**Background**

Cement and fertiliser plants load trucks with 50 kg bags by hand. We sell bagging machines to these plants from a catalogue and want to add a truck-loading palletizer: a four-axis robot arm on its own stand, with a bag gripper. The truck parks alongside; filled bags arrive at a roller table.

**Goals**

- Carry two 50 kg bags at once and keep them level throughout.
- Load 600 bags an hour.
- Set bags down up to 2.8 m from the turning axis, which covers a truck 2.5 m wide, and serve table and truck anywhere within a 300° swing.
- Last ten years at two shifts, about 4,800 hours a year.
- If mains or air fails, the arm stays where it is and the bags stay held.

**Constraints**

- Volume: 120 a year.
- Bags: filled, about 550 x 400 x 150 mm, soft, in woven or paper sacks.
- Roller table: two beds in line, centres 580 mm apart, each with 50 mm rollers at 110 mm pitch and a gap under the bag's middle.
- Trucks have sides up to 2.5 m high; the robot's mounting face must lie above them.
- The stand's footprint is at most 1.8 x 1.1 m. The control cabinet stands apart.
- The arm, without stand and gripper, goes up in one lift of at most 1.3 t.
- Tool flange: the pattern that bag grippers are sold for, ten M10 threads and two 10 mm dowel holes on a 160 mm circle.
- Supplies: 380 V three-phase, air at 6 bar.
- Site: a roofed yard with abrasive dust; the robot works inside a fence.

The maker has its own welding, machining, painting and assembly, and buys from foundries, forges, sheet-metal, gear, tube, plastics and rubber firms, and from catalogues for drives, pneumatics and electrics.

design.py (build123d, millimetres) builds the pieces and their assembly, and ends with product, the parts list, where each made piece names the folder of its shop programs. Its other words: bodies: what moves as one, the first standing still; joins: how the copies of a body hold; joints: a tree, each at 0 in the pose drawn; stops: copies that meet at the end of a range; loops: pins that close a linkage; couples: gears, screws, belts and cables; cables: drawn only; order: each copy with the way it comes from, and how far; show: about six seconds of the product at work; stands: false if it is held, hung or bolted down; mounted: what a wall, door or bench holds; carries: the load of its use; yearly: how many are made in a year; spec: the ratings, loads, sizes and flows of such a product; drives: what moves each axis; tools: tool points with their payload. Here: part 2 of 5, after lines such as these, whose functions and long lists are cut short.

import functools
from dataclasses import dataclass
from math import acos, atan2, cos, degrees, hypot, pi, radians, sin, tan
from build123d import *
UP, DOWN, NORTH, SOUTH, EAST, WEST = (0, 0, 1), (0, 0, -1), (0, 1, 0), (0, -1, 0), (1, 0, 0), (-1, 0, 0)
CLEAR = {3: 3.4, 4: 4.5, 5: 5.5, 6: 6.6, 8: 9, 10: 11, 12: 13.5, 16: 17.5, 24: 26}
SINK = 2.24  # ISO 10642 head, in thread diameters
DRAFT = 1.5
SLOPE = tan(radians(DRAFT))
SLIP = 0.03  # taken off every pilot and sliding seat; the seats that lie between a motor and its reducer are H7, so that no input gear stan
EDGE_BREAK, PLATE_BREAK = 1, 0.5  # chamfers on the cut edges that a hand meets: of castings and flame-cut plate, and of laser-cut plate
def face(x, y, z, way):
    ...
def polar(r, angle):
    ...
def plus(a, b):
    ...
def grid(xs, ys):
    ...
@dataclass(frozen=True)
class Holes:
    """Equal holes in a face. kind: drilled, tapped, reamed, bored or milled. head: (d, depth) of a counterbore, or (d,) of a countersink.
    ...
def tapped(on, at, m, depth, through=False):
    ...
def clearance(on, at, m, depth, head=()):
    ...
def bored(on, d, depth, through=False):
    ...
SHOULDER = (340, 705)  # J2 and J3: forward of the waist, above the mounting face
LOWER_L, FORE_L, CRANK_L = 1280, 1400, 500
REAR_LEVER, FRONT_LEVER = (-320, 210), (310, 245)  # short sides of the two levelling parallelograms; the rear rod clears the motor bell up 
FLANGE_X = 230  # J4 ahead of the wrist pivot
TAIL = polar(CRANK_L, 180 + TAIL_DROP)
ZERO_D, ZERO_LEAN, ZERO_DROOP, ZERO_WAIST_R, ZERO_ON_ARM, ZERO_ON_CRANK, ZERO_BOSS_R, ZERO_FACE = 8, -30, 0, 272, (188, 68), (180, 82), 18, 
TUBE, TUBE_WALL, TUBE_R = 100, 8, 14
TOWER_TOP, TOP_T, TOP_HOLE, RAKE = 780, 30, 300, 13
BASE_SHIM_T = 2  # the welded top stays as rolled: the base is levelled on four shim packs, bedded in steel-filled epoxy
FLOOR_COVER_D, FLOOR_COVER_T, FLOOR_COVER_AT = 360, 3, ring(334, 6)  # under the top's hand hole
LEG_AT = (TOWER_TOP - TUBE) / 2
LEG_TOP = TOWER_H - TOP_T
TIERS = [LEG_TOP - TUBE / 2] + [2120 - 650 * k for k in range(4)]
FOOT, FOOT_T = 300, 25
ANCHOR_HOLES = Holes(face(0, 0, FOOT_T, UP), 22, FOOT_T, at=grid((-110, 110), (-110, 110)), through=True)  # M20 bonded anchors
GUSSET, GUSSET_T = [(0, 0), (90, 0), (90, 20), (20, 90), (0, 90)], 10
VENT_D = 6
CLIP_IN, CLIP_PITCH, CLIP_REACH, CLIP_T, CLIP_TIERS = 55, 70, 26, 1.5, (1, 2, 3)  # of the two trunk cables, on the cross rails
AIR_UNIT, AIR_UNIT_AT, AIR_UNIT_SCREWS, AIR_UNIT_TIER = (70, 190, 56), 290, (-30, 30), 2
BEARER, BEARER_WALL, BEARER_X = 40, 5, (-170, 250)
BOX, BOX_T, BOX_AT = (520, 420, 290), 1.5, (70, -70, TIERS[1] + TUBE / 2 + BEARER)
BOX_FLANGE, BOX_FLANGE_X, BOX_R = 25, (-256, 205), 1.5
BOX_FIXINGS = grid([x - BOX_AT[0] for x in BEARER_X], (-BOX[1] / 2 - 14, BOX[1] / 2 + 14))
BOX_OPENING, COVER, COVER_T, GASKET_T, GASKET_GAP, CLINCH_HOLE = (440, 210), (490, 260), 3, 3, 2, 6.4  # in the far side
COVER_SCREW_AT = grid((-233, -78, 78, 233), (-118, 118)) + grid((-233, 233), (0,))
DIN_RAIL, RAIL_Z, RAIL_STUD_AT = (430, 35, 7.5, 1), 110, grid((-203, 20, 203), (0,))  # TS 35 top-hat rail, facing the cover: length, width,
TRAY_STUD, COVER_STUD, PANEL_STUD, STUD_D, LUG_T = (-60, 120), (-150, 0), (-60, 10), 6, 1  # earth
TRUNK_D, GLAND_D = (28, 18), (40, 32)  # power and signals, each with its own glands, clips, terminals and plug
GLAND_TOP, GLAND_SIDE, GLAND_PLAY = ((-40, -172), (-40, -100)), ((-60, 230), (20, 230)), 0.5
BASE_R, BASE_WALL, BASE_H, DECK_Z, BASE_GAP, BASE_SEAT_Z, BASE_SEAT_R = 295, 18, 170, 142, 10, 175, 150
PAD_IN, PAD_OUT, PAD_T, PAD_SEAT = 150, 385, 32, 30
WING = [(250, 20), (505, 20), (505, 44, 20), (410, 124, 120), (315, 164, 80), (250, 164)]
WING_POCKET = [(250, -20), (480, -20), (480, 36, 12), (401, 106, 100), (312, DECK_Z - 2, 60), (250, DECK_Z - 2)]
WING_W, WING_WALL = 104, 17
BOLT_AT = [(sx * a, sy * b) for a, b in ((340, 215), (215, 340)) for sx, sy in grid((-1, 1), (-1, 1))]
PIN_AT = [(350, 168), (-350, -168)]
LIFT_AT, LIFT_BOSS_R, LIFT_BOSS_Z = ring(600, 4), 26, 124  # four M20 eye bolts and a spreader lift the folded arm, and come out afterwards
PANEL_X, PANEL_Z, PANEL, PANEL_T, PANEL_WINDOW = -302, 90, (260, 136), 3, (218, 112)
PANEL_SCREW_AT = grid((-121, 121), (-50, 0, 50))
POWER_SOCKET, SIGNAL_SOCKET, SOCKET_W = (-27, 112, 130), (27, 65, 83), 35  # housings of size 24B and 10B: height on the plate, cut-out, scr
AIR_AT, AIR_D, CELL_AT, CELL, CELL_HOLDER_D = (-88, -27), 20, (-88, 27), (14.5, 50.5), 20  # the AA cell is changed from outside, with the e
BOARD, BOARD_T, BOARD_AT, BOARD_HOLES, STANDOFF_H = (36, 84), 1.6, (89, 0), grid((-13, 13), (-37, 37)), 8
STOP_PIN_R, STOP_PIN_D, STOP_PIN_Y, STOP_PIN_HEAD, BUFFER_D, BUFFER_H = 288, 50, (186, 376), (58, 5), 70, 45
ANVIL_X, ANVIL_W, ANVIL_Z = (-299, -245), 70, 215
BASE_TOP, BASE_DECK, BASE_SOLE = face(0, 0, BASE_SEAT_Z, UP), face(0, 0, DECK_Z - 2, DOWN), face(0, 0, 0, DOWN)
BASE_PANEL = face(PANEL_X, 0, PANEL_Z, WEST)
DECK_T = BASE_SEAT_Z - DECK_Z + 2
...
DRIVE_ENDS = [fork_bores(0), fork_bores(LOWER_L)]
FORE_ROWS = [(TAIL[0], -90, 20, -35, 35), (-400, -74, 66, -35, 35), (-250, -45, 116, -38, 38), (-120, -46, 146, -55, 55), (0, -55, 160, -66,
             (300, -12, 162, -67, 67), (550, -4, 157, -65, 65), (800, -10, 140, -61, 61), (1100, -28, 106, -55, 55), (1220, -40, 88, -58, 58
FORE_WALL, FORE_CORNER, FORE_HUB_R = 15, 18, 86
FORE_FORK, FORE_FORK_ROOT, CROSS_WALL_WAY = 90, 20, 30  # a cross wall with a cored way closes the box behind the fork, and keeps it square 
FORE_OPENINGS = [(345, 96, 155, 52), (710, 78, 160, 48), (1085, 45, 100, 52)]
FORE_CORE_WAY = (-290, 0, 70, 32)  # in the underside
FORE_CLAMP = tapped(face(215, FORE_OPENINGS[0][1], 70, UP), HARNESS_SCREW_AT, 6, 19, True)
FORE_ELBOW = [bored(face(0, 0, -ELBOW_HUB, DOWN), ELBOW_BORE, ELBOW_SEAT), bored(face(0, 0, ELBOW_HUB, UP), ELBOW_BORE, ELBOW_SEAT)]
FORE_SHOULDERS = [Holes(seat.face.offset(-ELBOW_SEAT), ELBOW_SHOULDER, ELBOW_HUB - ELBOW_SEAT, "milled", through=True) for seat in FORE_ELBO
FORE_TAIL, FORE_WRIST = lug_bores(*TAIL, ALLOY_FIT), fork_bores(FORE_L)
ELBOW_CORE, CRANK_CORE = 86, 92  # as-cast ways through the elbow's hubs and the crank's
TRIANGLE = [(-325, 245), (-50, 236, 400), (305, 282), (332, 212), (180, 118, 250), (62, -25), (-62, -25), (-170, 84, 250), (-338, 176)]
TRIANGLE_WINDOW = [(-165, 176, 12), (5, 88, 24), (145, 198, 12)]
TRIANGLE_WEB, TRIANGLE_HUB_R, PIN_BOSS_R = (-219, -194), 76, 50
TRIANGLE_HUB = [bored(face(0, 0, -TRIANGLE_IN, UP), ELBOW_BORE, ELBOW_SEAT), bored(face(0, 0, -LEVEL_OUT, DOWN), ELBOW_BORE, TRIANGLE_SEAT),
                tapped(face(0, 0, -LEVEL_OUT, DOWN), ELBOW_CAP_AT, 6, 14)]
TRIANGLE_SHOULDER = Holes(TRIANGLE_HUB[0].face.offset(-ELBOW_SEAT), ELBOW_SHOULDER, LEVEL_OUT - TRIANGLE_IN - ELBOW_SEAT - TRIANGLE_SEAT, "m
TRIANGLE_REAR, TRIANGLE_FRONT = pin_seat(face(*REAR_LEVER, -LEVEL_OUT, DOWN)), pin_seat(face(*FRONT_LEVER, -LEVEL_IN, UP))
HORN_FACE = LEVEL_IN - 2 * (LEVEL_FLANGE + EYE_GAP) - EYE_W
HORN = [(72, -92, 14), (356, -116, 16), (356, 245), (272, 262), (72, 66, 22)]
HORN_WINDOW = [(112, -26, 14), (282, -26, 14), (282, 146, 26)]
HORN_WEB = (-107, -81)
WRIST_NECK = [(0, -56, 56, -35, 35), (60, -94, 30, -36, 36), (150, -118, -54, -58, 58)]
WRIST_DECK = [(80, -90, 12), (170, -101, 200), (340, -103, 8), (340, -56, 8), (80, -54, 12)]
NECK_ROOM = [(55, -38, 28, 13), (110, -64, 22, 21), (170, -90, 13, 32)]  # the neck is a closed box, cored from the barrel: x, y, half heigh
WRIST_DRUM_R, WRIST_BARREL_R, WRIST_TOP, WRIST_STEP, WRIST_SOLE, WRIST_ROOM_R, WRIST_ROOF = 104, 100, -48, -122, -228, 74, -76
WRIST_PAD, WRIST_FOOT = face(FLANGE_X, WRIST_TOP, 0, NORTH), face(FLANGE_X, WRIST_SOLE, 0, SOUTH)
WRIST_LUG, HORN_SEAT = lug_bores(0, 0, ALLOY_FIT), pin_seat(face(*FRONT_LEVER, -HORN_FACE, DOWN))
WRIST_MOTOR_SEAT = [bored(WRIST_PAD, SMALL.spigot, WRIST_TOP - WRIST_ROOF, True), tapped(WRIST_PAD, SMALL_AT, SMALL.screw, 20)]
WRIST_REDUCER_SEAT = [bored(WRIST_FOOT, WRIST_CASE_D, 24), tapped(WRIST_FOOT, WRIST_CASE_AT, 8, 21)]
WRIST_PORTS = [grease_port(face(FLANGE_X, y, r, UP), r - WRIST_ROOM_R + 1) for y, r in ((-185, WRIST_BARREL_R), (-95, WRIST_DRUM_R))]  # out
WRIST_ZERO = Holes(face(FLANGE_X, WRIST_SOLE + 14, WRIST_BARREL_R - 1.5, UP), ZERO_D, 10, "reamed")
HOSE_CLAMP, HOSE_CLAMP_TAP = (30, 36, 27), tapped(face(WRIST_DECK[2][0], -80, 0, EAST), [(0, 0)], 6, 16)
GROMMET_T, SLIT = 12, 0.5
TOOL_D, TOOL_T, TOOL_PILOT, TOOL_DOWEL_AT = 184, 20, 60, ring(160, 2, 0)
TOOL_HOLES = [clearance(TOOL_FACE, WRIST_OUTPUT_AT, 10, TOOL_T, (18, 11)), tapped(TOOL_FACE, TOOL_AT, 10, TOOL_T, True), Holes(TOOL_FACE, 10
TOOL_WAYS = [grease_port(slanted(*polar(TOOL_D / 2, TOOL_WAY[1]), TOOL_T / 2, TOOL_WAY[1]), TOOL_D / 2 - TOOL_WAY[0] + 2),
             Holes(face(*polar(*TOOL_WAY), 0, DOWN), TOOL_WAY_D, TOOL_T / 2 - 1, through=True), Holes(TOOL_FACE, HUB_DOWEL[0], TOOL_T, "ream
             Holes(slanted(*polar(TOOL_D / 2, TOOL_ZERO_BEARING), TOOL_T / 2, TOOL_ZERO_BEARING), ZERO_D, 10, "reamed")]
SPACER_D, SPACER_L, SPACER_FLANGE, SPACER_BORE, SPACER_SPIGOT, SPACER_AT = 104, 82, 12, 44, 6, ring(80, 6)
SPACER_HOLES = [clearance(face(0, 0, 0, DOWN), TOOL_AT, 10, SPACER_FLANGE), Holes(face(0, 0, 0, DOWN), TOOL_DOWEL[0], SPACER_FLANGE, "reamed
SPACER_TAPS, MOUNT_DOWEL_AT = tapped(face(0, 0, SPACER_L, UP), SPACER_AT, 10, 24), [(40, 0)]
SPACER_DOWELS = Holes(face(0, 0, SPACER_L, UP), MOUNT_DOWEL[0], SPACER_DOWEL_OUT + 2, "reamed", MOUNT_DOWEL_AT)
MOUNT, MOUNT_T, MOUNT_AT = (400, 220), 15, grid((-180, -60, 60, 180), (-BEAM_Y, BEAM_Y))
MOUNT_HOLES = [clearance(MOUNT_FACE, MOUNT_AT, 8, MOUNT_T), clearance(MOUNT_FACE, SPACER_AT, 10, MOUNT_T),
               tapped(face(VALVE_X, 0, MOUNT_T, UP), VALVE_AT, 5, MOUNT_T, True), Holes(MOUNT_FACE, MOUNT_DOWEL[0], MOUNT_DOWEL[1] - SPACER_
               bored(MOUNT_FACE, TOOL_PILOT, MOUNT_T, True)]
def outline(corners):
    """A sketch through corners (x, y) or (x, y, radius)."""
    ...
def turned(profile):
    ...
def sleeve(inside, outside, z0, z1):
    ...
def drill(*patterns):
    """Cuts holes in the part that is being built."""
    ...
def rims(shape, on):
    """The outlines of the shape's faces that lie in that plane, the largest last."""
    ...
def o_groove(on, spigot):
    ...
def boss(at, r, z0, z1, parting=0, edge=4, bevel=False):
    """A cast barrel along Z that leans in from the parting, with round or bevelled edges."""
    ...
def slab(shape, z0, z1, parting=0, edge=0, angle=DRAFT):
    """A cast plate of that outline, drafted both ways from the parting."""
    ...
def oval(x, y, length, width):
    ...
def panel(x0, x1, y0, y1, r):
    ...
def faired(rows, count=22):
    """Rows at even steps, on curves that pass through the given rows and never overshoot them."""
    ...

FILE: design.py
def box_section(x, y0, y1, z0, z1, mid, r):
    """A section across X with round corners, whose front and back walls lean in from mid."""
    up, down = SLOPE * (z1 - mid), SLOPE * (mid - z0)
    corners = [Vector(x, y, z) for y, z in ((y1, mid), (y1 - up, z1), (y0 + up, z1), (y0, mid), (y0 + down, z0), (y1 - down, z0), (y1, mid))]
    edges, last = [], corners[0]
    for k in range(1, 7):
        here = corners[k]
        if k % 3:
            back, on = ((corners[k + n] - here).normalized() * r for n in (-1, 1))
            edges += [Edge.make_line(last, here + back), Edge.make_bezier(here + back, here + back * 0.45, here + on * 0.45, last := here + on)]
        else:
            edges.append(Edge.make_line(last, last := here))
    return Face(Wire(edges))


def girder(rows, corner, parting=0, wall=0, span=(-1e4, 1e4), count=22):
    """A cast box section lofted along X, drafted from the parting; with wall, the room inside it."""
    with BuildPart() as part:
        loft([box_section(x, y0 + wall, y1 - wall, z0 + wall, z1 - wall, (z0 + z1) / 2 if wall else parting, max(corner - wall, 6))
              for x, y0, y1, z0, z1 in faired(rows, count) if span[0] <= x <= span[1]])
    return part.part


def wall_way(x, z, length, width, y0, y1):
    """A cored opening across a link's front or back wall."""
    with BuildPart() as part:
        extrude(Plane.XZ.offset(-y1) * oval(x, z, length, width), y1 - y0)
    return part.part


def gear_outline(teeth):
    """Hobbed involute teeth, 20 degrees, with a gap on +X."""
    a, r, tip = radians(20), MODULE * teeth / 2, 0.38 * MODULE
    u, v = pi * MODULE / 4 + BACKLASH / 2 - 1.25 * MODULE * tan(a) - tip * (1 - sin(a)) / cos(a), 1.25 * MODULE - tip
    root = []
    for g in (pi / 2, 1.1, 0.7, a):
        x, y = r - v - tip * sin(g), v / tan(g) + tip * cos(g)
        root.append((hypot(x, y), atan2(y, x) + (u - v / tan(g)) / r))
    involute = lambda s: tan(p := acos(r * cos(a) / s)) - p
    flank = root + [(s, (pi * MODULE / 4 + BACKLASH / 2) / r + involute(s) - involute(r)) for s in (r - MODULE / 2, r, r + MODULE / 2, r + MODULE)]
    edges = []
    for k in range(teeth):
        rise = [polar(s, degrees(t) + 360 * k / teeth) for s, t in flank]
        fall = [polar(s, 360 * (k + 1) / teeth - degrees(t)) for s, t in reversed(flank)]
        edges += [Edge.make_spline(rise), Edge.make_line(rise[-1], fall[0]), Edge.make_spline(fall),
                  Edge.make_line(fall[-1], polar(flank[0][0], degrees(flank[0][1]) + 360 * (k + 1) / teeth))]
    return Face(Wire(edges))


def keyway(d, key, z0, z1):
    """DIN 6885 keyway of a hub, on +X."""
    return Pos(0, 0, z0) * Solid.make_box(keyway_top(d, key), key[0], z1 - z0, Plane((0, -key[0] / 2, 0)))


def keyway_top(d, key):
    return d / 2 + key[1] - key[3] + 0.3


def bent(path, thickness, radius):
    """The section of a strip that is bent one way only; path is its mid-line, radius the inner one."""
    points = [Vector(*p) for p in path]
    across = [(b - a).normalized().cross(Vector(UP)) for a, b in zip(points, points[1:])]
    outward = 1 if across[0].dot(points[2] - points[1]) < 0 else -1
    mitres = [across[0], *[(a + b) / (1 + a.dot(b)) for a, b in zip(across, across[1:])], across[-1]]
    sides = [[(*tuple(p + m * (way * outward * thickness / 2))[:2], *([r] if 0 < k < len(points) - 1 else [])) for k, (p, m) in enumerate(zip(points, mitres))]
             for way, r in ((1, radius + thickness), (-1, radius))]
    return outline(sides[0] + sides[1][::-1])


# ================================================================ tower
RAKED_TUBE = TUBE / cos(radians(RAKE))


def raked_x(z):
    """The middle of the raked legs at that height."""
    return RAKED_TUBE / 2 - TOWER_TOP / 2 - (LEG_TOP - z) * tan(radians(RAKE))


def side_rail_length(tier):
    return LEG_AT - TUBE / 2 - raked_x(TIERS[tier]) - RAKED_TUBE / 2


def tube(w, h, wall, r, length, mitres=(0, 0), vent=True):
    """Hollow section along Z from 0, sawn at both ends, with a vent for welding."""
    with BuildPart() as part:
        with BuildSketch(Plane.XY.offset(-w)):
            RectangleRounded(w, h, r)
            RectangleRounded(w - 2 * wall, h - 2 * wall, r - wall, mode=Mode.SUBTRACT)
        extrude(amount=length + 2 * w)
        for z, mitre, keep in zip((0, length), mitres, (Keep.TOP, Keep.BOTTOM)):
            split(bisect_by=Plane((0, 0, z), z_dir=(-tan(radians(mitre)), 0, 1)), keep=keep)
        if vent:
            drill(tube_vent(w, wall, length))
    return part.part


def tube_vent(w, wall, length):
    return Holes(face(-w / 2, 0, length / 2, WEST), VENT_D, wall, through=True)


UPRIGHT_L = LEG_TOP - FOOT_T
RAKED_L = UPRIGHT_L / cos(radians(RAKE))
CROSS_L = TOWER_TOP - 2 * TUBE


def make_upright_leg():
    return tube(TUBE, TUBE, TUBE_WALL, TUBE_R, UPRIGHT_L)


def make_raked_leg():
    return tube(TUBE, TUBE, TUBE_WALL, TUBE_R, RAKED_L, (RAKE, RAKE))


def make_side_rail(tier):
    return tube(TUBE, TUBE, TUBE_WALL, TUBE_R, side_rail_length(tier), (0, -RAKE))


CLIP_TAP = tapped(face(-TUBE / 2, 0, CROSS_L - CLIP_IN, WEST), grid((0,), (0, CLIP_PITCH, *[AIR_UNIT_AT + y for y in AIR_UNIT_SCREWS])), 6, TUBE_WALL, True)


def make_cross_rail():
    """Its holes vent it for welding, and face down unless they take cable clips or the air unit."""
    with BuildPart() as part:
        add(tube(TUBE, TUBE, TUBE_WALL, TUBE_R, CROSS_L, vent=False))
        drill(CLIP_TAP)
    return part.part


BEARER_TAPS = tapped(face(BEARER / 2, 0, TOWER_TOP / 2, EAST), [(0, BOX_AT[1] + y) for y in sorted({y for _, y in BOX_FIXINGS})], 5, BEARER_WALL, True)


def make_bearer():
    with BuildPart() as part:
        add(tube(BEARER, BEARER, BEARER_WALL, 1.5 * BEARER_WALL, TOWER_TOP, vent=False))
        drill(BEARER_TAPS)
    return part.part


def top_plate_outline():
    with BuildSketch() as sketch:
        RectangleRounded(TOWER_TOP, TOWER_TOP, TUBE_R)
        Circle(TOP_HOLE / 2, mode=Mode.SUBTRACT)
    return sketch.sketch


def make_top_plate():
    with BuildPart() as part:
        extrude(top_plate_outline(), TOP_T)
        chamfer([edge for side in part.faces().filter_by(Axis.Z) for edge in side.outer_wire().edges()], EDGE_BREAK)
        drill(TOP_TAPS, TOP_PIN_HOLES, TOP_COVER_TAPS)
    return part.part


def pierced(shape, *holes):
    """A flat outline less round holes, each (places, d)."""
    with BuildSketch() as sketch:
        add(shape)
        for at, d in holes:
            with Locations(*at):
                Circle(d / 2, mode=Mode.SUBTRACT)
    return sketch.sketch


def centred(size, r):
    return panel(-size[0] / 2, size[0] / 2, -size[1] / 2, size[1] / 2, r)


def floor_cover_outline():
    return pierced(Face(Wire.make_circle(FLOOR_COVER_D / 2)), (FLOOR_COVER_AT, CLEAR[6]))


def make_floor_cover():
    with BuildPart() as part:
        extrude(floor_cover_outline(), FLOOR_COVER_T)
    return part.part


def base_shim_outline():
    return pierced(base_pads()[0], ([at for at in BOLT_AT if min(at) > 0], CLEAR[24]), (PIN_AT[:1], CLEAR[16]))


def make_base_shim():
    with BuildPart() as part:
        extrude(base_shim_outline(), BASE_SHIM_T)
    return part.part


def foot_outline():
    return panel(-FOOT / 2, FOOT / 2, -FOOT / 2, FOOT / 2, 20)


def make_foot():
    with BuildPart() as part:
        extrude(foot_outline(), FOOT_T)
        chamfer(part.edges().group_by(Axis.Z)[-1], EDGE_BREAK)
        drill(ANCHOR_HOLES)
    return part.part


def make_gusset():
    with BuildPart() as part:
        extrude(outline(GUSSET), GUSSET_T)
    return part.part


TRAY_W, TRAY_D, TRAY_H = BOX[0], BOX[1] - 2 * BOX_T, BOX[2] - BOX_T
COVER_FACE = Plane((0, BOX[1] / 2, BOX[2] / 2), x_dir=WEST, z_dir=NORTH)
RAIL_FACE = face(0, -TRAY_D / 2, RAIL_Z, NORTH)


def box_flanges():
    return pierced(panel(*BOX_FLANGE_X, -BOX[1] / 2 - BOX_FLANGE, BOX[1] / 2 + BOX_FLANGE, 6), (BOX_FIXINGS, CLEAR[5]))


def make_box_tray():
    """Floor and both ends of the junction box; it is screwed down by its flanges, outside the sealed room."""
    x, t = (TRAY_W - BOX_T) / 2, BOX_T / 2
    with BuildPart() as part:
        extrude(Plane.XZ * bent([(x, TRAY_H), (x, t), (-x, t), (-x, TRAY_H)], BOX_T, BOX_R), TRAY_D / 2, both=True)
        fillet(part.edges().filter_by(Axis.X).group_by(Axis.Z)[-1], BOX_R)
        extrude(box_flanges(), BOX_T)
        drill(*[Holes(face(-TRAY_W / 2, *at, WEST), d + GLAND_PLAY, BOX_T, through=True) for at, d in zip(GLAND_SIDE, GLAND_D)], Holes(face(*TRAY_STUD, BOX_T, UP), STUD_D, BOX_T, through=True))
    return part.part


def make_box_hood():
    """Top and both sides, seam-welded to the tray all round."""
    y, z = (BOX[1] - BOX_T) / 2, BOX[2] - BOX_T / 2
    with BuildPart() as part:
        extrude(Plane.YZ * bent([(y, BOX_T), (y, z), (-y, z), (-y, BOX_T)], BOX_T, BOX_R), BOX[0] / 2, both=True)
        extrude(COVER_FACE * centred(BOX_OPENING, 10), -BOX_T, mode=Mode.SUBTRACT)
        drill(Holes(COVER_FACE, CLINCH_HOLE, BOX_T, at=COVER_SCREW_AT, through=True), Holes(RAIL_FACE, STUD_D, BOX_T, at=RAIL_STUD_AT, through=True),
              *[Holes(face(*at, BOX[2], UP), d + GLAND_PLAY, BOX_T, through=True) for at, d in zip(GLAND_TOP, GLAND_D)])
    return part.part


def box_cover_outline():
    return pierced(centred(COVER, 10), (COVER_SCREW_AT, CLEAR[5]))


COVER_STUD_HOLE = Holes(face(*COVER_STUD, COVER_T, UP), STUD_D, COVER_T, through=True)


def make_box_cover():
    with BuildPart() as part:
        extrude(box_cover_outline(), COVER_T)
        drill(COVER_STUD_HOLE)
    return part.part


def box_gasket_outline():
    with BuildSketch() as sketch:
        add(box_cover_outline())
        add(centred(BOX_OPENING, 10), mode=Mode.SUBTRACT)
    return sketch.sketch


def make_box_gasket():
    with BuildPart() as part:
        extrude(box_gasket_outline(), GASKET_T)
    return part.part


# ================================================================ base
def base_pads():
    pad = outline([(PAD_IN, PAD_IN, 10), (PAD_OUT, PAD_IN, 16), (PAD_OUT, PAD_OUT, 40), (PAD_IN, PAD_OUT, 16)])
    return [Rot(0, 0, 90 * k) * pad for k in range(4)]


def wing(profile, width, edge):
    """A wedge along X whose flanks lean in toward its crest."""
    with BuildPart() as part:
        extrude(Plane.XZ * outline(profile), width, both=True)
        add(slab(panel(200, profile[1][0] + 1, -width / 2, width / 2, 24), profile[0][1], BASE_H, profile[0][1], angle=2 * DRAFT), mode=Mode.INTERSECT)
    return part.part


@functools.cache
def base_skin():
    with BuildPart() as part:
        add(boss((0, 0), BASE_R, BASE_GAP, BASE_H, BASE_GAP, 14))
        add([slab(pad, 0, PAD_T, BASE_GAP) for pad in base_pads()])
        add([Rot(0, 0, 45 + 90 * k) * wing(WING, WING_W, 10) for k in range(4)])
        add(slab(panel(PANEL_X - 8, -230, -PANEL[0] / 2 - 8, PANEL[0] / 2 + 8, 6), BASE_GAP, BASE_H - 2, BASE_GAP))
        add([boss((0, 0), BASE_SEAT_R, BASE_H - 5, BASE_SEAT_Z, edge=0), *[boss(at, LIFT_BOSS_R, BASE_H - 25, BASE_SEAT_Z, edge=0) for at in LIFT_AT]])
        add(slab(panel(*ANVIL_X, -ANVIL_W / 2, ANVIL_W / 2, 8), BASE_H - 10, ANVIL_Z, BASE_H - 10, 3))
    return part.part


@functools.cache
def base_room():
    with BuildPart() as part:
        add(boss((0, 0), BASE_R - BASE_WALL, -20, DECK_Z, -20, 14))
        add([Rot(0, 0, 45 + 90 * k) * wing(WING_POCKET, WING_W - 2 * WING_WALL, 6) for k in range(4)])
        add([boss((0, 0), BASE_SEAT_R, DECK_Z - 2, DECK_Z + 5, DECK_Z + 5, 0), *[boss(at, LIFT_BOSS_R - 6, LIFT_BOSS_Z, DECK_Z + 5, DECK_Z + 5, 8) for at in LIFT_AT]], mode=Mode.SUBTRACT)
        extrude(BASE_PANEL.offset(40) * panel(-PANEL_WINDOW[0] / 2, PANEL_WINDOW[0] / 2, -PANEL_WINDOW[1] / 2, PANEL_WINDOW[1] / 2, 6), -110)
    return part.part


def make_base():
    with BuildPart() as part:
        add(base_skin())
        chamfer(part.edges().group_by(Axis.Z)[0], EDGE_BREAK)  # round the soles
        add(base_room(), mode=Mode.SUBTRACT)
        extrude(BASE_PANEL * panel(-140, 140, -100, 100, 5), 20, mode=Mode.SUBTRACT)  # seat of the connector plate
        chamfer([edge for seat in (BASE_TOP, BASE_PANEL) for rim in rims(part.part, seat) for edge in rim.edges()], EDGE_BREAK)
        drill(BASE_PILOT, BASE_HUB_HOLES, BASE_TUBE_TAPS, BASE_BOLT_HOLES, BASE_PIN_HOLES, BASE_PANEL_TAPS, BASE_EARTH_TAP, BASE_LIFT_TAPS, BASE_ZERO, BASE_PORT, BASE_DOWEL,
              BASE_CLAMP_TAPS)
    return part.part


STANDOFF_AT = [(BOARD_AT[0] + x, BOARD_AT[1] + y) for x, y in BOARD_HOLES]
STANDOFF_HOLES = Holes(face(0, 0, PANEL_T, UP), 4.2, PANEL_T, at=STANDOFF_AT, through=True)


def socket_taps(size):
    return tapped(face(0, size[0], 0, DOWN), grid((-size[2] / 2, size[2] / 2), (-16, 16)), 4, 8, True)


def connector_plate_outline():
    with BuildSketch() as sketch:
        RectangleRounded(*PANEL, 8)
        for size in (POWER_SOCKET, SIGNAL_SOCKET):
            with Locations((0, size[0])):
                RectangleRounded(size[1], SOCKET_W, 3, mode=Mode.SUBTRACT)
                with Locations(*socket_taps(size).at):
                    Circle(CLEAR[4] / 2, mode=Mode.SUBTRACT)
    return pierced(sketch.sketch, (PANEL_SCREW_AT, CLEAR[6]), ([AIR_AT], AIR_D + GLAND_PLAY), ([CELL_AT], CELL_HOLDER_D + GLAND_PLAY), ([PANEL_STUD], STUD_D))


def make_connector_plate():
    with BuildPart() as part:
        extrude(connector_plate_outline(), PANEL_T)
        drill(STANDOFF_HOLES)
    return part.part


def make_battery_board():
    """Feeds the encoders from the backup cell, and clamps the four brake coils"""
    with BuildPart() as part:
        with BuildSketch():
            Rectangle(*BOARD)
            with Locations(*BOARD_HOLES):
                Circle(1.6, mode=Mode.SUBTRACT)
        extrude(amount=BOARD_T)
    return part.part


TUBE_STEP = TUBE_FLANGE_T + DECK_T - HUB_SPIGOT - O_DEPTH
CABLE_TUBE = [(CABLE_TUBE_ID / 2, 0, 3), (TUBE_FLANGE_D / 2, 0, 1), (TUBE_FLANGE_D / 2, TUBE_FLANGE_T, 0.5), ((BASE_PILOT.d - SLIP) / 2, TUBE_FLANGE_T),
              ((BASE_PILOT.d - SLIP) / 2, TUBE_STEP, 0.5), (TUBE_O_RING / 2, TUBE_STEP), (TUBE_O_RING / 2, TUBE_STEP + 2), (CABLE_TUBE_D / 2, TUBE_STEP + 2),
              (CABLE_TUBE_D / 2, TUBE_FLANGE_T + CABLE_TUBE_L, 2), (CABLE_TUBE_ID / 2, TUBE_FLANGE_T + CABLE_TUBE_L, 3)]
CABLE_TUBE_HOLES = clearance(face(0, 0, 0, DOWN), TUBE_SCREW_AT, 6, TUBE_FLANGE_T)


def turned_piece(profile, *holes):
    with BuildPart() as part:
        add(turned(profile))
        if holes:
            drill(*holes)
    return part.part


def make_cable_tube():
    return turned_piece(CABLE_TUBE, CABLE_TUBE_HOLES)


GUIDE_R, GUIDE_BORE_R, GUIDE_SKIRT_R = TURRET_SEAL_SEAT.d / 2 - 0.2, CABLE_TUBE_ID / 2 - 2, CABLE_TUBE_D / 2 + 1
CABLE_GUIDE = [(GUIDE_SKIRT_R, -GUIDE_SPIGOT, 0.5), (GUIDE_R, -GUIDE_SPIGOT, 1), (GUIDE_R, 0), (GUIDE_D / 2, 0, 0.5), (GUIDE_D / 2, GUIDE_T, 1), (GUIDE_BORE_R, GUIDE_T, 8),
               (GUIDE_BORE_R, -5, 1), (GUIDE_SKIRT_R, -5)]
GUIDE_HOLES = clearance(face(0, 0, GUIDE_T, UP), GUIDE_AT, 6, GUIDE_T)
STOP_PIN_L, STOP_SHANK_R = STOP_PIN_Y[1] - STOP_PIN_Y[0], STOP_PIN_D / 2 - 0.05
STOP_PIN = [(0, -STOP_PIN_L), (STOP_SHANK_R, -STOP_PIN_L, 2), (STOP_SHANK_R, 0), (STOP_PIN_HEAD[0] / 2, 0, 0.5), (STOP_PIN_HEAD[0] / 2, STOP_PIN_HEAD[1], 1), (0, STOP_PIN_HEAD[1])]
STOP_PIN_BORE = bored(face(STOP_PIN_R, STOP_LUG_Y, 0, SOUTH), STOP_PIN_D, STOP_PIN_Y[1] - STOP_LUG_Y, True)
STOP_PIN_TAP = tapped(face(STOP_LUG_X, 318, 0, EAST), [(0, 0)], 10, STOP_LUG_X - STOP_PIN_R - STOP_PIN_D / 2, True)


def make_cable_guide():
    return turned_piece(CABLE_GUIDE, GUIDE_HOLES)


def make_stop_pin():
    return turned_piece(STOP_PIN)


# ================================================================ waist gears and turret
GEAR_BLANK = [(GEAR_BORE / 2, 0, 1), (MODULE * (GEAR_TEETH + 2) / 2, 0), (MODULE * (GEAR_TEETH + 2) / 2, GEAR_W), (GEAR_RIM_D / 2, GEAR_W, 1),
              (GEAR_RIM_D / 2, GEAR_WEB, 2), (GEAR_BORE / 2, GEAR_WEB, 1)]
GEAR_HOLES = clearance(face(0, 0, GEAR_WEB, UP), GEAR_SCREW_AT, 10, GEAR_WEB)
PINION_BLANK = [(PINION_RELIEF[0] / 2, 0, 1), (MODULE * (PINION_TEETH + 2) / 2, 0), (MODULE * (PINION_TEETH + 2) / 2, PINION_W), (PINION_HUB / 2, PINION_W, 1),
                (PINION_HUB / 2, PINION_L, 1), (BIG.shaft / 2, PINION_L, 1), (BIG.shaft / 2, PINION_RELIEF[1]), (PINION_RELIEF[0] / 2, PINION_RELIEF[1])]
SET_SCREW_DOWN = 32  # from a gear's motor end
PINION_TAP = tapped(face(-PINION_HUB / 2, 0, PINION_L - SET_SCREW_DOWN, WEST), [(0, 0)], BIG.set_screw, (PINION_HUB - BIG.shaft) / 2, True)


def gear(blank, teeth, width, *holes):
    """A turned blank with its teeth cut from z = 0 up to width."""
    root = MODULE * (teeth / 2 - 1.5)
    with BuildPart() as part:
        add(turned_piece([(min(r, root), *rest) for r, *rest in blank], *holes))
        extrude(Face(gear_outline(teeth).outer_wire(), [Wire.make_circle(root)]), width, dir=UP)
    return part.part


def make_centre_gear():
    return gear(GEAR_BLANK, GEAR_TEETH, GEAR_W, GEAR_HOLES)


def make_waist_pinion():
    with BuildPart() as part:
        add(gear(PINION_BLANK, PINION_TEETH, PINION_W, PINION_TAP))
        add(keyway(BIG.shaft, BIG.key, PINION_RELIEF[1], PINION_L), mode=Mode.SUBTRACT)
    return part.part


def upright(x, z, profile):
    """A body of revolution about a vertical axis of the side frame; corners (r, y) or (r, y, radius)."""
    with BuildPart() as part:
        revolve(outline(profile), Axis.Y)
    return Pos(x, 0, z) * Rot(0, 180, 0) * part.part

def turret_pad_outline():
    return panel(-MOTOR_PAD / 2, MOTOR_PAD / 2, -MOTOR_PAD / 2, MOTOR_PAD / 2, 28)


def seat_ends(seat, width, lift=0):
    return [tuple((seat.location * Pos(0, y, lift)).position)[:2] for y in (width / 2, -width / 2)]


def stop_lug(seat, width, foot, z0, z1):
    """Carries a pad of that width; a core forms it, without draft."""
    with BuildPart() as part:
        extrude(Plane.XY.offset(z0) * outline([(*end, 3) for end in seat_ends(seat, width + 6)] + foot), z1 - z0, dir=UP)
    return part.part


@functools.cache
def turret_skin():
    x, z = PINION_AT
    with BuildPart() as part:
        add([slab(outline(LEFT_CHEEK), -CHEEK_OUT, 0, edge=10), slab(outline(RIGHT_CHEEK), 0, CHEEK_OUT, edge=10)])
        add([boss(SHOULDER, CHEEK_R, -CHEEK_SEAT, -CHEEK_IN + 20, -CHEEK_IN + 20, 2, bevel=True), boss(SHOULDER, CHEEK_R, CHEEK_IN - 20, CHEEK_SEAT, CHEEK_IN - 20, 2, bevel=True)])
        add(slab(outline(EAR), 4 - LEVEL_OUT, 20 - CHEEK_IN, 20 - CHEEK_IN))
        add(boss(REAR_PIN, EAR_R, -LEVEL_OUT, 20 - CHEEK_IN, 20 - CHEEK_IN, 3, bevel=True))
        add(upright(0, 0, [(0, TURRET_Z), (DRUM_SOLE_R, TURRET_Z), (DRUM_SOLE_R + 1, TURRET_Z + 3), (DRUM_FLANGE_R - 2, TURRET_Z + 3), (DRUM_FLANGE_R, TURRET_Z + 5),
                           (DRUM_FLANGE_R, TURRET_Z + 22), (DRUM_R + 2, TURRET_Z + 72, 30), (DRUM_R - 4, FLOOR_Y + 2, 18), (0, FLOOR_Y + 9)]))
        add([slab(outline(STOP_LUG), -STOP_LUG_W / 2, STOP_LUG_W / 2, edge=6), slab(outline(ZERO_EAR), -ZERO_EAR_W / 2, ZERO_EAR_W / 2)])
        add(slab(outline(TUB_ROOM), -CHEEK_IN, CHEEK_IN, angle=0), mode=Mode.SUBTRACT)
        add([stop_lug(seat, pad[0], *lug) for seat, pad, lug in zip(STOP_SEATS, (ARM_PAD, STOP_PAD), STOP_LUGS)] + [stop_lug(BLOCK_SEATS[0], STOP_BLOCK[1], *BLOCK_LEDGE)])
        extrude(Plane.ZY.offset(-BUTTRESS_X[0]) * outline(BUTTRESS), BUTTRESS_X[1] - BUTTRESS_X[0], dir=EAST)
        add([upright(at, 0, [(0, y - 14), (d / 2 + 4, y - 14), (d / 2 + 2, y), (0, y)]) for at, y, d in ((0, GUIDE_Y, GUIDE_D), (STOP_PIN_R, STOP_PIN_Y[1], STOP_PIN_HEAD[0]))])
        add(upright(x, z, [(0, MOTOR_TOWER_Y), (MOTOR_TOWER_R - 14, MOTOR_TOWER_Y + 3), (MOTOR_TOWER_R, MOTOR_TOWER_Y + 18), (MOTOR_TOWER_R, MOTOR_PAD_Y - 10), (0, MOTOR_PAD_Y - 10)]))
        extrude(TURRET_PAD * turret_pad_outline(), -MOTOR_PAD_T)
    return part.part


@functools.cache
def gear_room():
    with BuildPart() as part:
        add(upright(0, 0, [(0, TURRET_Z - 10), (GEAR_ROOM_R + 2, TURRET_Z - 10), (GEAR_ROOM_R - 2, GEAR_ROOM_Y - 12), (GEAR_ROOM_R - 14, GEAR_ROOM_Y), (68, GEAR_ROOM_Y), (66, GEAR_ROOM_Y - 2),
                           (TUBE_WAY_D / 2, GEAR_ROOM_Y - 2), (TUBE_WAY_D / 2, GUIDE_Y + 1), (0, GUIDE_Y + 1)]))
        add(upright(*PINION_AT, [(0, PINION_ROOM_Y), (PINION_ROOM_R, PINION_ROOM_Y, 6), (PINION_ROOM_R + 3, MOTOR_PAD_Y + 10), (0, MOTOR_PAD_Y + 10)]))
    return part.part


def cheek_slots():
    return slab(oval(*CHEEK_SLOT), -CHEEK_SEAT - 30, CHEEK_SEAT + 30, angle=0)


def make_turret():
    with BuildPart() as part:
        add(turret_skin())
        add([gear_room(), cheek_slots()], mode=Mode.SUBTRACT)
        drill(TURRET_PILOT, TURRET_CASE_TAPS, TURRET_SEAL_SEAT, TURRET_MOTOR_PILOT, TURRET_MOTOR_TAPS, *CHEEK_BORES, *CHEEK_TAPS, *KEEPER_TAPS, *TURRET_PORTS, *EAR_SEAT,
              *STOP_TAPS, *BLOCK_TAPS, STOP_PIN_BORE, STOP_PIN_TAP, GUIDE_TAPS, *FLOOR_CLAMPS, *TURRET_LIFT_TAPS, *TURRET_ZEROS)
        add(o_groove(TURRET_PAD, BIG.spigot), mode=Mode.SUBTRACT)
    return part.part


def bell_skin():
    with BuildPart() as part:
        revolve(Plane.XZ * outline([(0, 0), (SHOULDER_FLANGE_D / 2 + 1.5, 0), (SHOULDER_FLANGE_D / 2 + 0.8, BELL_FLANGE), (BELL_NECK + 2, BELL_FLANGE), (BELL_NECK + 2, BELL_FLANGE + 3),
                                    (BELL_NECK, BELL_FLANGE + 3), (BELL_PAD_R + 3, BELL_H - 12, 20), (BELL_PAD_R, BELL_H), (0, BELL_H)]))
    return part.part


def make_motor_bell():
    with BuildPart() as part:
        add(bell_skin())
        chamfer([edge for seat in (BELL_SOLE, BELL_HOLES.face, BELL_PAD) for rim in rims(part.part, seat) for edge in rim.edges()], EDGE_BREAK)
        add([turned(BELL_ROOM), o_groove(BELL_PAD, BIG.spigot)], mode=Mode.SUBTRACT)
        drill(BELL_PILOT, BELL_RELIEF, BELL_HOLES, BELL_MOTOR_PILOT, BELL_MOTOR_TAPS, BELL_PORTS)
    return part.part


# ================================================================ arms
def fork_slot(x0, x1, root=14):
    return slab(panel(x0, x1, -150, 150, root + 6), -FORK_IN, FORK_IN, edge=root)


def heel(foot, z, parting):
    """The solid face that meets a stop block."""
    ends = [(*plus(HEEL[:2], polar(side * (STOP_BLOCK[1] / 2 + 2), HEEL[2] + 90)), 4) for side in (-1, 1)]
    return slab(outline(ends + foot), z - STOP_BLOCK[0] / 2, z + STOP_BLOCK[0] / 2, parting)


def clamp_seat(taps):
    """A flat for a harness clamp."""
    return taps.face.location * slab(centred((HARNESS_CLAMP[0] + 4, HARNESS_CLAMP[1] + 4), 4), -11, 0, -11)


@functools.cache
def lower_arm_skin():
    with BuildPart() as part:
        add(girder(LOWER_ROWS, LOWER_CORNER, LOWER_PARTING))
        add([boss((0, 0), HUB_R, -HUB_FACE, -STUB_FACE, LOWER_PARTING), boss((LOWER_L, 0), ELBOW_R, -ELBOW_OUT, ELBOW_OUT, LOWER_PARTING)])
        add([heel(LOWER_HEEL, BLOCK_Z[0], LOWER_PARTING), boss(ZERO_ON_ARM, ZERO_BOSS_R, -ZERO_FACE, 14 - ZERO_FACE, edge=2), *[clamp_seat(taps) for taps in LOWER_CLAMPS]])
    return part.part


@functools.cache
def lower_arm_room():
    with BuildPart() as part:
        add(girder(LOWER_ROWS, LOWER_CORNER, wall=LOWER_WALL, span=(50, LOWER_L - 30)))
        add([sleeve(0, 2 * HUB_R - 16, -HUB_FACE, HUB_DISC - HUB_FACE), sleeve(0, 180, -STUB_FACE - 26, 0), Pos(LOWER_L, 0) * sleeve(0, 2 * ELBOW_R - 20, -200, 200)], mode=Mode.SUBTRACT)
        add(slab(panel(45, 200, -150, -98, 10), -HUB_FACE, 0, LOWER_PARTING), mode=Mode.SUBTRACT)  # backs the heel
        add(slab(panel(*LOWER_ANVIL, 150, 12), -HUB_FACE, HUB_FACE, angle=0), mode=Mode.SUBTRACT)
        add(sleeve(0, 2 * HUB_R - 36, HUB_DISC - HUB_FACE, -STUB_FACE - 26))
        extrude(Plane.XZ * outline(LOWER_FORK), 130, both=True)
        add([slab(oval(*o), -150, 150, LOWER_PARTING, angle=1) for o in LOWER_OPENINGS] + [wall_way(*LOWER_CABLE_WAY, 40, 160)])
    return part.part


def make_lower_arm():
    with BuildPart() as part:
        add(lower_arm_skin())
        add(lower_arm_room(), mode=Mode.SUBTRACT)
        drill(*LOWER_HUB, *LOWER_STUB, *LOWER_ELBOW, *LOWER_WAYS, LOWER_ZERO, *LOWER_CLAMPS)
    return part.part


@functools.cache
def crank_skin():
    with BuildPart() as part:
        add(girder(CRANK_ROWS, CRANK_CORNER, CRANK_PARTING, count=16))
        add([boss((0, 0), HUB_R, CRANK_FACE + 3, HUB_FACE, CRANK_PARTING), boss((0, 0), CRANK_BOSS_R, CRANK_FACE, CRANK_PARTING, CRANK_PARTING, 0),
             boss((CRANK_L, 0), EYE_R, -LUG, LUG, CRANK_PARTING, 5)])
        add([Rot(0, 0, ARM_ENDS[0] - CRANK_ENDS[0]) * heel(CRANK_HEEL, BLOCK_Z[1], CRANK_PARTING), boss(ZERO_ON_CRANK, ZERO_BOSS_R, 90, ZERO_FACE, edge=2)])
        add(stop_lug(FOLDED_SEAT, CRANK_PAD[0], *FOLDED_LUG))
    return part.part


@functools.cache
def crank_room():
    with BuildPart() as part:
        add(girder(CRANK_ROWS, CRANK_CORNER, wall=CRANK_WALL, span=(30, CRANK_L - EYE_R), count=16))
        add(sleeve(0, 2 * HUB_R - 36, CRANK_FACE + 16, HUB_FACE - HUB_DISC))
        add([sleeve(0, 2 * HUB_R - 16, HUB_FACE - HUB_DISC, HUB_FACE), sleeve(0, 2 * CRANK_BOSS_R, 0, CRANK_FACE + 40)], mode=Mode.SUBTRACT)
        add([boss((0, 0), CRANK_CORE / 2, -35, HUB_FACE + 40, CRANK_PARTING, 0), wall_way(*CRANK_CORE_WAY, 20, 120)])
    return part.part


def make_crank():
    with BuildPart() as part:
        add(crank_skin())
        add(crank_room(), mode=Mode.SUBTRACT)
        drill(*CRANK_HUB, CRANK_STUB, *CRANK_EYE, *CRANK_WAYS, CRANK_ZERO, FOLDED_TAP)
    return part.part


@functools.cache
def drive_rod_skin():
    with BuildPart() as part:
        add(girder(DRIVE_ROWS, DRIVE_CORNER))
        add([boss((x, 0), EYE_R, -FORK_OUT, FORK_OUT, edge=5) for x in (0, LOWER_L)])
    return part.part


@functools.cache
def drive_rod_room():
    with BuildPart() as part:
        add(girder(DRIVE_ROWS, DRIVE_CORNER, wall=DRIVE_WALL, span=(DRIVE_FORK - 60, LOWER_L - DRIVE_FORK + 60)))
        add([fork_slot(-100, DRIVE_FORK), fork_slot(LOWER_L - DRIVE_FORK, LOWER_L + 100), *[wall_way(*way, -45, 40) for way in DRIVE_CORE_WAYS]])
    return part.part


def make_drive_rod():
    with BuildPart() as part:
        add(drive_rod_skin())
        add(drive_rod_room(), mode=Mode.SUBTRACT)
        drill(*DRIVE_ENDS[0], *DRIVE_ENDS[1])
    return part.part


def spread_pad_room(wall=0):
    """The notch in the tail that takes the link pad; with wall, the metal behind it too."""
    floor, mouth = seat_ends(SPREAD_SEAT, LINK_PAD[0] + 8 + wall, -wall), seat_ends(SPREAD_SEAT, LINK_PAD[0] + 60 + 3 * wall, LINK_PAD[1] + 6)
    with BuildPart() as part:
        extrude(outline(floor + mouth[::-1]), LUG + 2, both=True)
    return part.part


@functools.cache
def forearm_skin():
    with BuildPart() as part:
        add(girder(FORE_ROWS, FORE_CORNER, count=26))
        add([boss((0, 0), FORE_HUB_R, -ELBOW_HUB, ELBOW_HUB, edge=5), boss(TAIL, EYE_R, -LUG, LUG, edge=5), boss((FORE_L, 0), EYE_R, -FORK_OUT, FORK_OUT, edge=5)])
        add([stop_lug(SPREAD_SEAT.offset(2), LINK_PAD[0], *SPREAD_LUG), clamp_seat(FORE_CLAMP)])
        add(spread_pad_room(), mode=Mode.SUBTRACT)
    return part.part


@functools.cache
def forearm_room():
    cross_wall = Plane.YZ.offset(FORE_L - FORE_FORK - FORE_WALL)
    with BuildPart() as part:
        add(girder(FORE_ROWS, FORE_CORNER, wall=FORE_WALL, span=(TAIL[0] + EYE_R, FORE_L - EYE_R), count=26))
        split(bisect_by=cross_wall, keep=Keep.BOTTOM)
        fillet(part.faces().sort_by(Axis.X)[-1].edges(), 5)
        with BuildSketch(cross_wall):
            Circle(CROSS_WALL_WAY / 2)
        extrude(amount=2 * FORE_WALL)
        add([sleeve(0, 132, -100, 100), spread_pad_room(FORE_WALL)], mode=Mode.SUBTRACT)
        add([fork_slot(FORE_L - FORE_FORK, FORE_L + 100, FORE_FORK_ROOT), *[slab(oval(*o), -110, 110) for o in FORE_OPENINGS], wall_way(*FORE_CORE_WAY, -100, 30)])
    return part.part


def elbow_core():
    return boss((0, 0), ELBOW_CORE / 2, -ELBOW_HUB - 40, ELBOW_HUB + 40, edge=0)


def make_forearm():
    with BuildPart() as part:
        add(forearm_skin())
        add([forearm_room(), elbow_core()], mode=Mode.SUBTRACT)
        drill(*FORE_ELBOW, *FORE_SHOULDERS, *FORE_TAIL, *FORE_WRIST, SPREAD_TAP, FORE_CLAMP)
    return part.part


TRIANGLE_PARTING = sum(TRIANGLE_WEB) / 2


@functools.cache
def triangle_skin():
    with BuildPart() as part:
        add(slab(outline(TRIANGLE), *TRIANGLE_WEB, TRIANGLE_PARTING, edge=5, angle=2 * DRAFT))
        add(slab(outline(TRIANGLE_WINDOW), -240, -170, TRIANGLE_PARTING, angle=-DRAFT), mode=Mode.SUBTRACT)
        add([boss((0, 0), TRIANGLE_HUB_R, -LEVEL_OUT, -TRIANGLE_IN, TRIANGLE_PARTING, 3), *[boss(at, PIN_BOSS_R, -LEVEL_OUT, -LEVEL_IN, TRIANGLE_PARTING, 2) for at in (REAR_LEVER, FRONT_LEVER)]])
    return part.part


def triangle_core():
    return boss((0, 0), ELBOW_CORE / 2, -LEVEL_OUT - 35, 35 - TRIANGLE_IN, TRIANGLE_PARTING, 0)


def make_triangle():
    with BuildPart() as part:
        add(triangle_skin())
        add(triangle_core(), mode=Mode.SUBTRACT)
        drill(*TRIANGLE_HUB, TRIANGLE_SHOULDER, *TRIANGLE_REAR, *TRIANGLE_FRONT)
    return part.part


def wrist_pad_outline():
    half = SMALL.square / 2 + 1
    return panel(-half, half, -half, half, 14)


@functools.cache
def wrist_skin():
    with BuildPart() as part:
        add(slab(outline(HORN), *HORN_WEB, HORN_WEB[1]))
        add(slab(outline(HORN_WINDOW), HORN_WEB[0] - 5, HORN_WEB[1], HORN_WEB[1], angle=-DRAFT), mode=Mode.SUBTRACT)
        add(boss(FRONT_LEVER, PIN_BOSS_R, -HORN_FACE, LEVEL_OUT - LEVEL_IN - HORN_FACE, HORN_WEB[1], 2))
        add([girder(WRIST_NECK, 12, count=6), boss((0, 0), EYE_R, -LUG, LUG, edge=5), slab(outline(WRIST_DECK), HORN_WEB[1] - 5, 30, edge=8)])
        add(upright(FLANGE_X, 0, [(0, WRIST_SOLE), (WRIST_BARREL_R - 2, WRIST_SOLE), (WRIST_BARREL_R, WRIST_STEP - 8, 6), (WRIST_DRUM_R, WRIST_STEP, 6),
                                  (WRIST_DRUM_R, WRIST_TOP - 5, 6), (0, WRIST_TOP - 2)]))
        extrude(WRIST_PAD * wrist_pad_outline(), -8)
    return part.part


def wrist_room():
    with BuildPart() as part:
        add(upright(FLANGE_X, 0, [(0, WRIST_SOLE - 40), (WRIST_ROOM_R + 2, WRIST_SOLE - 40), (WRIST_ROOM_R, WRIST_ROOF, 10), (50, WRIST_ROOF), (50, WRIST_TOP + 40), (0, WRIST_TOP + 40)]))
        for x, y, *radii in NECK_ROOM:
            with BuildSketch(face(x, y, 0, EAST)):
                Ellipse(*radii)
        loft()
        fillet(part.faces().sort_by(Axis.X)[0].edges(), 3)
    return part.part


def make_wrist():
    with BuildPart() as part:
        add(wrist_skin())
        add([wrist_room(), o_groove(WRIST_PAD, SMALL.spigot)], mode=Mode.SUBTRACT)
        drill(*WRIST_LUG, *HORN_SEAT, *WRIST_MOTOR_SEAT, *WRIST_REDUCER_SEAT, *WRIST_PORTS, HOSE_CLAMP_TAP, WRIST_ZERO)
    return part.part


# ================================================================ grommets
def grommet_outline(length, width, holes):
    """One slit runs from the edge through all the holes, so that leads go in with their plugs on."""
    with BuildSketch() as sketch:
        SlotOverall(length, width)
        for x, y, d in holes:
            with Locations((x, y)):
                Circle(d / 2, mode=Mode.SUBTRACT)
        (x0, y0, _), (x1, y1, _) = holes[:2]
        with Locations(Pos(x0, y0) * Rot(0, 0, degrees(atan2(y1 - y0, x1 - x0)))):
            Rectangle(length, SLIT, align=(Align.MIN, Align.CENTER), mode=Mode.SUBTRACT)
    return sketch.sketch


def make_grommet(size):
    with BuildPart() as part:
        extrude(grommet_outline(*size), GROMMET_T)
    return part.part


# ================================================================ levelling rods
EYE_SEATS = [bored(face(0, 0, 0, DOWN), LEVEL_BORE, LEVEL_SEAT), bored(face(0, 0, EYE_W, UP), LEVEL_BORE, LEVEL_CAP_SEAT),
             Holes(face(0, 0, EYE_W - LEVEL_CAP_SEAT, UP), LEVEL_SHOULDER, EYE_W - LEVEL_CAP_SEAT - LEVEL_SEAT, "milled", through=True)]
EYE_TAPS = tapped(face(0, 0, EYE_W, UP), LEVEL_CAP_AT, 5, 13)
EYE_SPIGOT_T = ROD_TUBE[1] - 2 * ROD_TUBE[2] - 0.4


def eye_outline(reach):
    with BuildSketch() as sketch:
        Circle(ROD_EYE_R)
        Rectangle(reach, ROD_TUBE[0], align=(Align.MIN, Align.CENTER))
        fillet([v for v in sketch.vertices() if 0 < v.X < ROD_EYE_R], 40)
    return sketch.sketch


def eye_spigot_outline():
    return centred((EYE_SPIGOT[1], EYE_SPIGOT_T), EYE_SPIGOT_R)


def make_rod_eye():
    with BuildPart() as part:
        Cylinder(ROD_EYE_R, EYE_W, align=(Align.CENTER, Align.CENTER, Align.MIN))
        extrude(Plane.XY.offset(EYE_W / 2) * eye_outline(EYE_NECK), ROD_TUBE[1] / 2, both=True)
        extrude(face(EYE_NECK, 0, EYE_W / 2, EAST) * eye_spigot_outline(), EYE_SPIGOT[0])
        drill(*EYE_SEATS, EYE_TAPS)
    return part.part


def make_rod_tube(centres):
    return tube(*ROD_TUBE, 1.5 * ROD_TUBE[2], centres - 2 * ROD_TUBE_X)


# ================================================================ pins, sleeves and caps; z = 0 on the face they are screwed to
def radii(bearing, seal):
    """Journal, and the land under the seal that also pilots in the ear."""
    return (bearing[0] - SLIP / 2) / 2, (seal[0] - SLIP) / 2

def fork_pin_profile():
    journal, land = radii(FORK_BEARING, FORK_SEAL)
    shoulder, end = FORK_OUT - LUG + FORK_SEAL[2] + 1, 2 * FORK_OUT - FORK_SLEEVE_END - SHIM_T
    return [(0, -end), (journal, -end, 1), (journal, -shoulder), (land, -shoulder, 1.5), (land, 0), (50, 0, 0.5), (50, FORK_FLANGE, 1), (0, FORK_FLANGE)]


def sleeve_profile(bearing, seal, length, end):
    """Slides in the right ear, and bears on the cone and, through the shims in its bore, on the pin's end."""
    bore, land = (bearing[0] + SLIP) / 2, radii(bearing, seal)[1]
    return [(0, -end), (bore, -end), (bore, -length, 0.5), (land, -length, 1.5), (land, 0, 1), (0, 0)]


def elbow_shaft_profile():
    journal, land = radii(ELBOW_BEARING, ELBOW_SEAL)
    shoulder, end = ELBOW_OUT - ELBOW_HUB + ELBOW_SEAL[2] + 1, 2 * ELBOW_OUT - ELBOW_SLEEVE_END - SHIM_T
    step = TRIANGLE_IN - ELBOW_OUT + ELBOW_SEAL[2] + 1
    return [(0, -end), (journal, -end, 1), (journal, -shoulder), (land, -shoulder, 1.5), (land, 0), (68, 0, 0.5), (68, ELBOW_FLANGE, 1), (land, ELBOW_FLANGE),
            (land, step, 1.5), (journal, step), (journal, ELBOW_END, 1), (0, ELBOW_END)]


def level_pin_profile():
    journal, land = radii(LEVEL_BEARING, LEVEL_SEAL)
    pilot, step = (LEVEL_BEARING[0] - SLIP) / 2, LEVEL_FLANGE + EYE_GAP + LEVEL_SEAL[2] + 1
    return [(0, -31), (pilot, -31, 1), (pilot, 0), (47, 0, 0.5), (47, LEVEL_FLANGE, 0.5), (land, LEVEL_FLANGE), (land, step, 1.5), (journal, step), (journal, LEVEL_END, 1), (0, LEVEL_END)]


def cap_profile(bore, outside):
    pilot = (bore - SLIP) / 2
    return [(0, CAP_T - 4), (pilot - 5, CAP_T - 4), (pilot - 5, -3, 0.5), (pilot, -3, 0.5), (pilot, 0), (outside / 2, 0, 0.5), (outside / 2, CAP_T, 2), (0, CAP_T)]


def washer_profile(d):
    return [(0, 0), (d / 2, 0, 0.5), (d / 2, WASHER_T, 1), (0, WASHER_T)]


ELBOW_END = LEVEL_OUT - TRIANGLE_SEAT + ELBOW_BEARING[2] - ELBOW_OUT - SHIM_T
LEVEL_END = LEVEL_FLANGE + EYE_GAP + EYE_W - LEVEL_CAP_SEAT + LEVEL_BEARING[2] - SHIM_T
FORK_PIN, ELBOW_SHAFT, LEVEL_PIN = fork_pin_profile(), elbow_shaft_profile(), level_pin_profile()
FORK_SLEEVE = sleeve_profile(FORK_BEARING, FORK_SEAL, -FORK_PIN[2][1], FORK_SLEEVE_END)
ELBOW_SLEEVE = sleeve_profile(ELBOW_BEARING, ELBOW_SEAL, -ELBOW_SHAFT[2][1], ELBOW_SLEEVE_END)
LEVEL_CAP, ELBOW_CAP = cap_profile(LEVEL_BORE, 2 * ROD_EYE_R), cap_profile(ELBOW_BORE, 136)
LEVEL_WASHER, ELBOW_WASHER = washer_profile(LEVEL_SEAL[0]), washer_profile(ELBOW_SEAL[0])
STUB_SHOULDER = STUB_FACE + CRANK_FACE
STUB = [(22, -10, 1), ((HUB_PILOT - SLIP) / 2, -10, 1), ((HUB_PILOT - SLIP) / 2, 0), (74, 0, 0.5), (74, STUB_FLANGE, 1), (39, STUB_FLANGE), (39, STUB_SHOULDER, 0.5),
        ((STUB_BEARING[0] + STUB_FIT) / 2, STUB_SHOULDER), ((STUB_BEARING[0] + STUB_FIT) / 2, STUB_SHOULDER + STUB_BEARING[2], 1), (22, STUB_SHOULDER + STUB_BEARING[2], 1)]
CENTRE = [(0, 0)]
FORK_PIN_HOLES = [clearance(face(0, 0, FORK_FLANGE, UP), FORK_PIN_AT, 8, FORK_FLANGE, (SINK * 8,)), tapped(face(0, 0, FORK_PIN[0][1], DOWN), CENTRE, 16, 30)]
ELBOW_SHAFT_HOLES = [clearance(face(0, 0, ELBOW_FLANGE, UP), ELBOW_PIN_AT, 8, ELBOW_FLANGE, (SINK * 8,)), tapped(face(0, 0, ELBOW_SHAFT[0][1], DOWN), CENTRE, 16, 30),
                     tapped(face(0, 0, ELBOW_END, UP), CENTRE, 12, 24)]
LEVEL_PIN_HOLES = [clearance(face(0, 0, LEVEL_FLANGE, UP), LEVEL_PIN_AT, 8, LEVEL_FLANGE, (SINK * 8,)), tapped(face(0, 0, LEVEL_END, UP), CENTRE, 12, 24)]
FORK_SLEEVE_HOLE, ELBOW_SLEEVE_HOLE = (clearance(face(0, 0, 0, UP), CENTRE, 16, end, (26, end - 10)) for end in (FORK_SLEEVE_END, ELBOW_SLEEVE_END))
WASHER_HOLE = clearance(face(0, 0, WASHER_T, UP), CENTRE, 12, WASHER_T, (SINK * 12,))
LEVEL_CAP_HOLES = clearance(face(0, 0, CAP_T, UP), LEVEL_CAP_AT, 5, CAP_T, (10, 4))
ELBOW_CAP_HOLES = clearance(face(0, 0, CAP_T, UP), ELBOW_CAP_AT, 6, CAP_T, (11, 4))
STUB_HOLES = clearance(face(0, 0, STUB_FLANGE, UP), STUB_AT, 10, STUB_FLANGE)


def make_fork_pin():
    return turned_piece(FORK_PIN, *FORK_PIN_HOLES)


def make_fork_sleeve():
    return turned_piece(FORK_SLEEVE, FORK_SLEEVE_HOLE)


def make_elbow_shaft():
    return turned_piece(ELBOW_SHAFT, *ELBOW_SHAFT_HOLES)


def make_elbow_sleeve():
    return turned_piece(ELBOW_SLEEVE, ELBOW_SLEEVE_HOLE)


def make_elbow_washer():
    return turned_piece(ELBOW_WASHER, WASHER_HOLE)


def make_elbow_cap():
    return turned_piece(ELBOW_CAP, ELBOW_CAP_HOLES)


def make_level_pin():
    return turned_piece(LEVEL_PIN, *LEVEL_PIN_HOLES)


def make_level_washer():
    return turned_piece(LEVEL_WASHER, WASHER_HOLE)


def make_level_cap():
    return turned_piece(LEVEL_CAP, LEVEL_CAP_HOLES)


def make_crank_stub():
    return turned_piece(STUB, STUB_HOLES)


# ================================================================ tool flange and gripper
TOOL_FLANGE = [(TOOL_PILOT / 2, 0, 1), (TOOL_D / 2, 0, 1), (TOOL_D / 2, TOOL_T, 1), (TOOL_PILOT / 2, TOOL_T, 1)]
SPIGOT_R = (TOOL_PILOT - SLIP) / 2
SPACER = [(SPACER_BORE / 2, -SPACER_SPIGOT, 1), (SPIGOT_R, -SPACER_SPIGOT, 1), (SPIGOT_R, 0), (TOOL_D / 2, 0, 0.5), (TOOL_D / 2, SPACER_FLANGE, 1), (SPACER_D / 2, SPACER_FLANGE, 4),
          (SPACER_D / 2, SPACER_L, 1), (SPIGOT_R, SPACER_L), (SPIGOT_R, SPACER_L + SPACER_SPIGOT, 1), (SPACER_BORE / 2, SPACER_L + SPACER_SPIGOT, 1)]


def make_tool_flange():
    return turned_piece(TOOL_FLANGE, *TOOL_HOLES, *TOOL_WAYS)


def make_tool_spacer():
    return turned_piece(SPACER, *SPACER_HOLES, SPACER_TAPS, SPACER_DOWELS)


def mount_plate_outline():
    return panel(-MOUNT[0] / 2, MOUNT[0] / 2, -MOUNT[1] / 2, MOUNT[1] / 2, 10)


def make_mount_plate():
    with BuildPart() as part:
        extrude(mount_plate_outline(), MOUNT_T)
        chamfer(part.faces().filter_by(Axis.Z).edges(), PLATE_BREAK)
        drill(*MOUNT_HOLES)
    return part.part
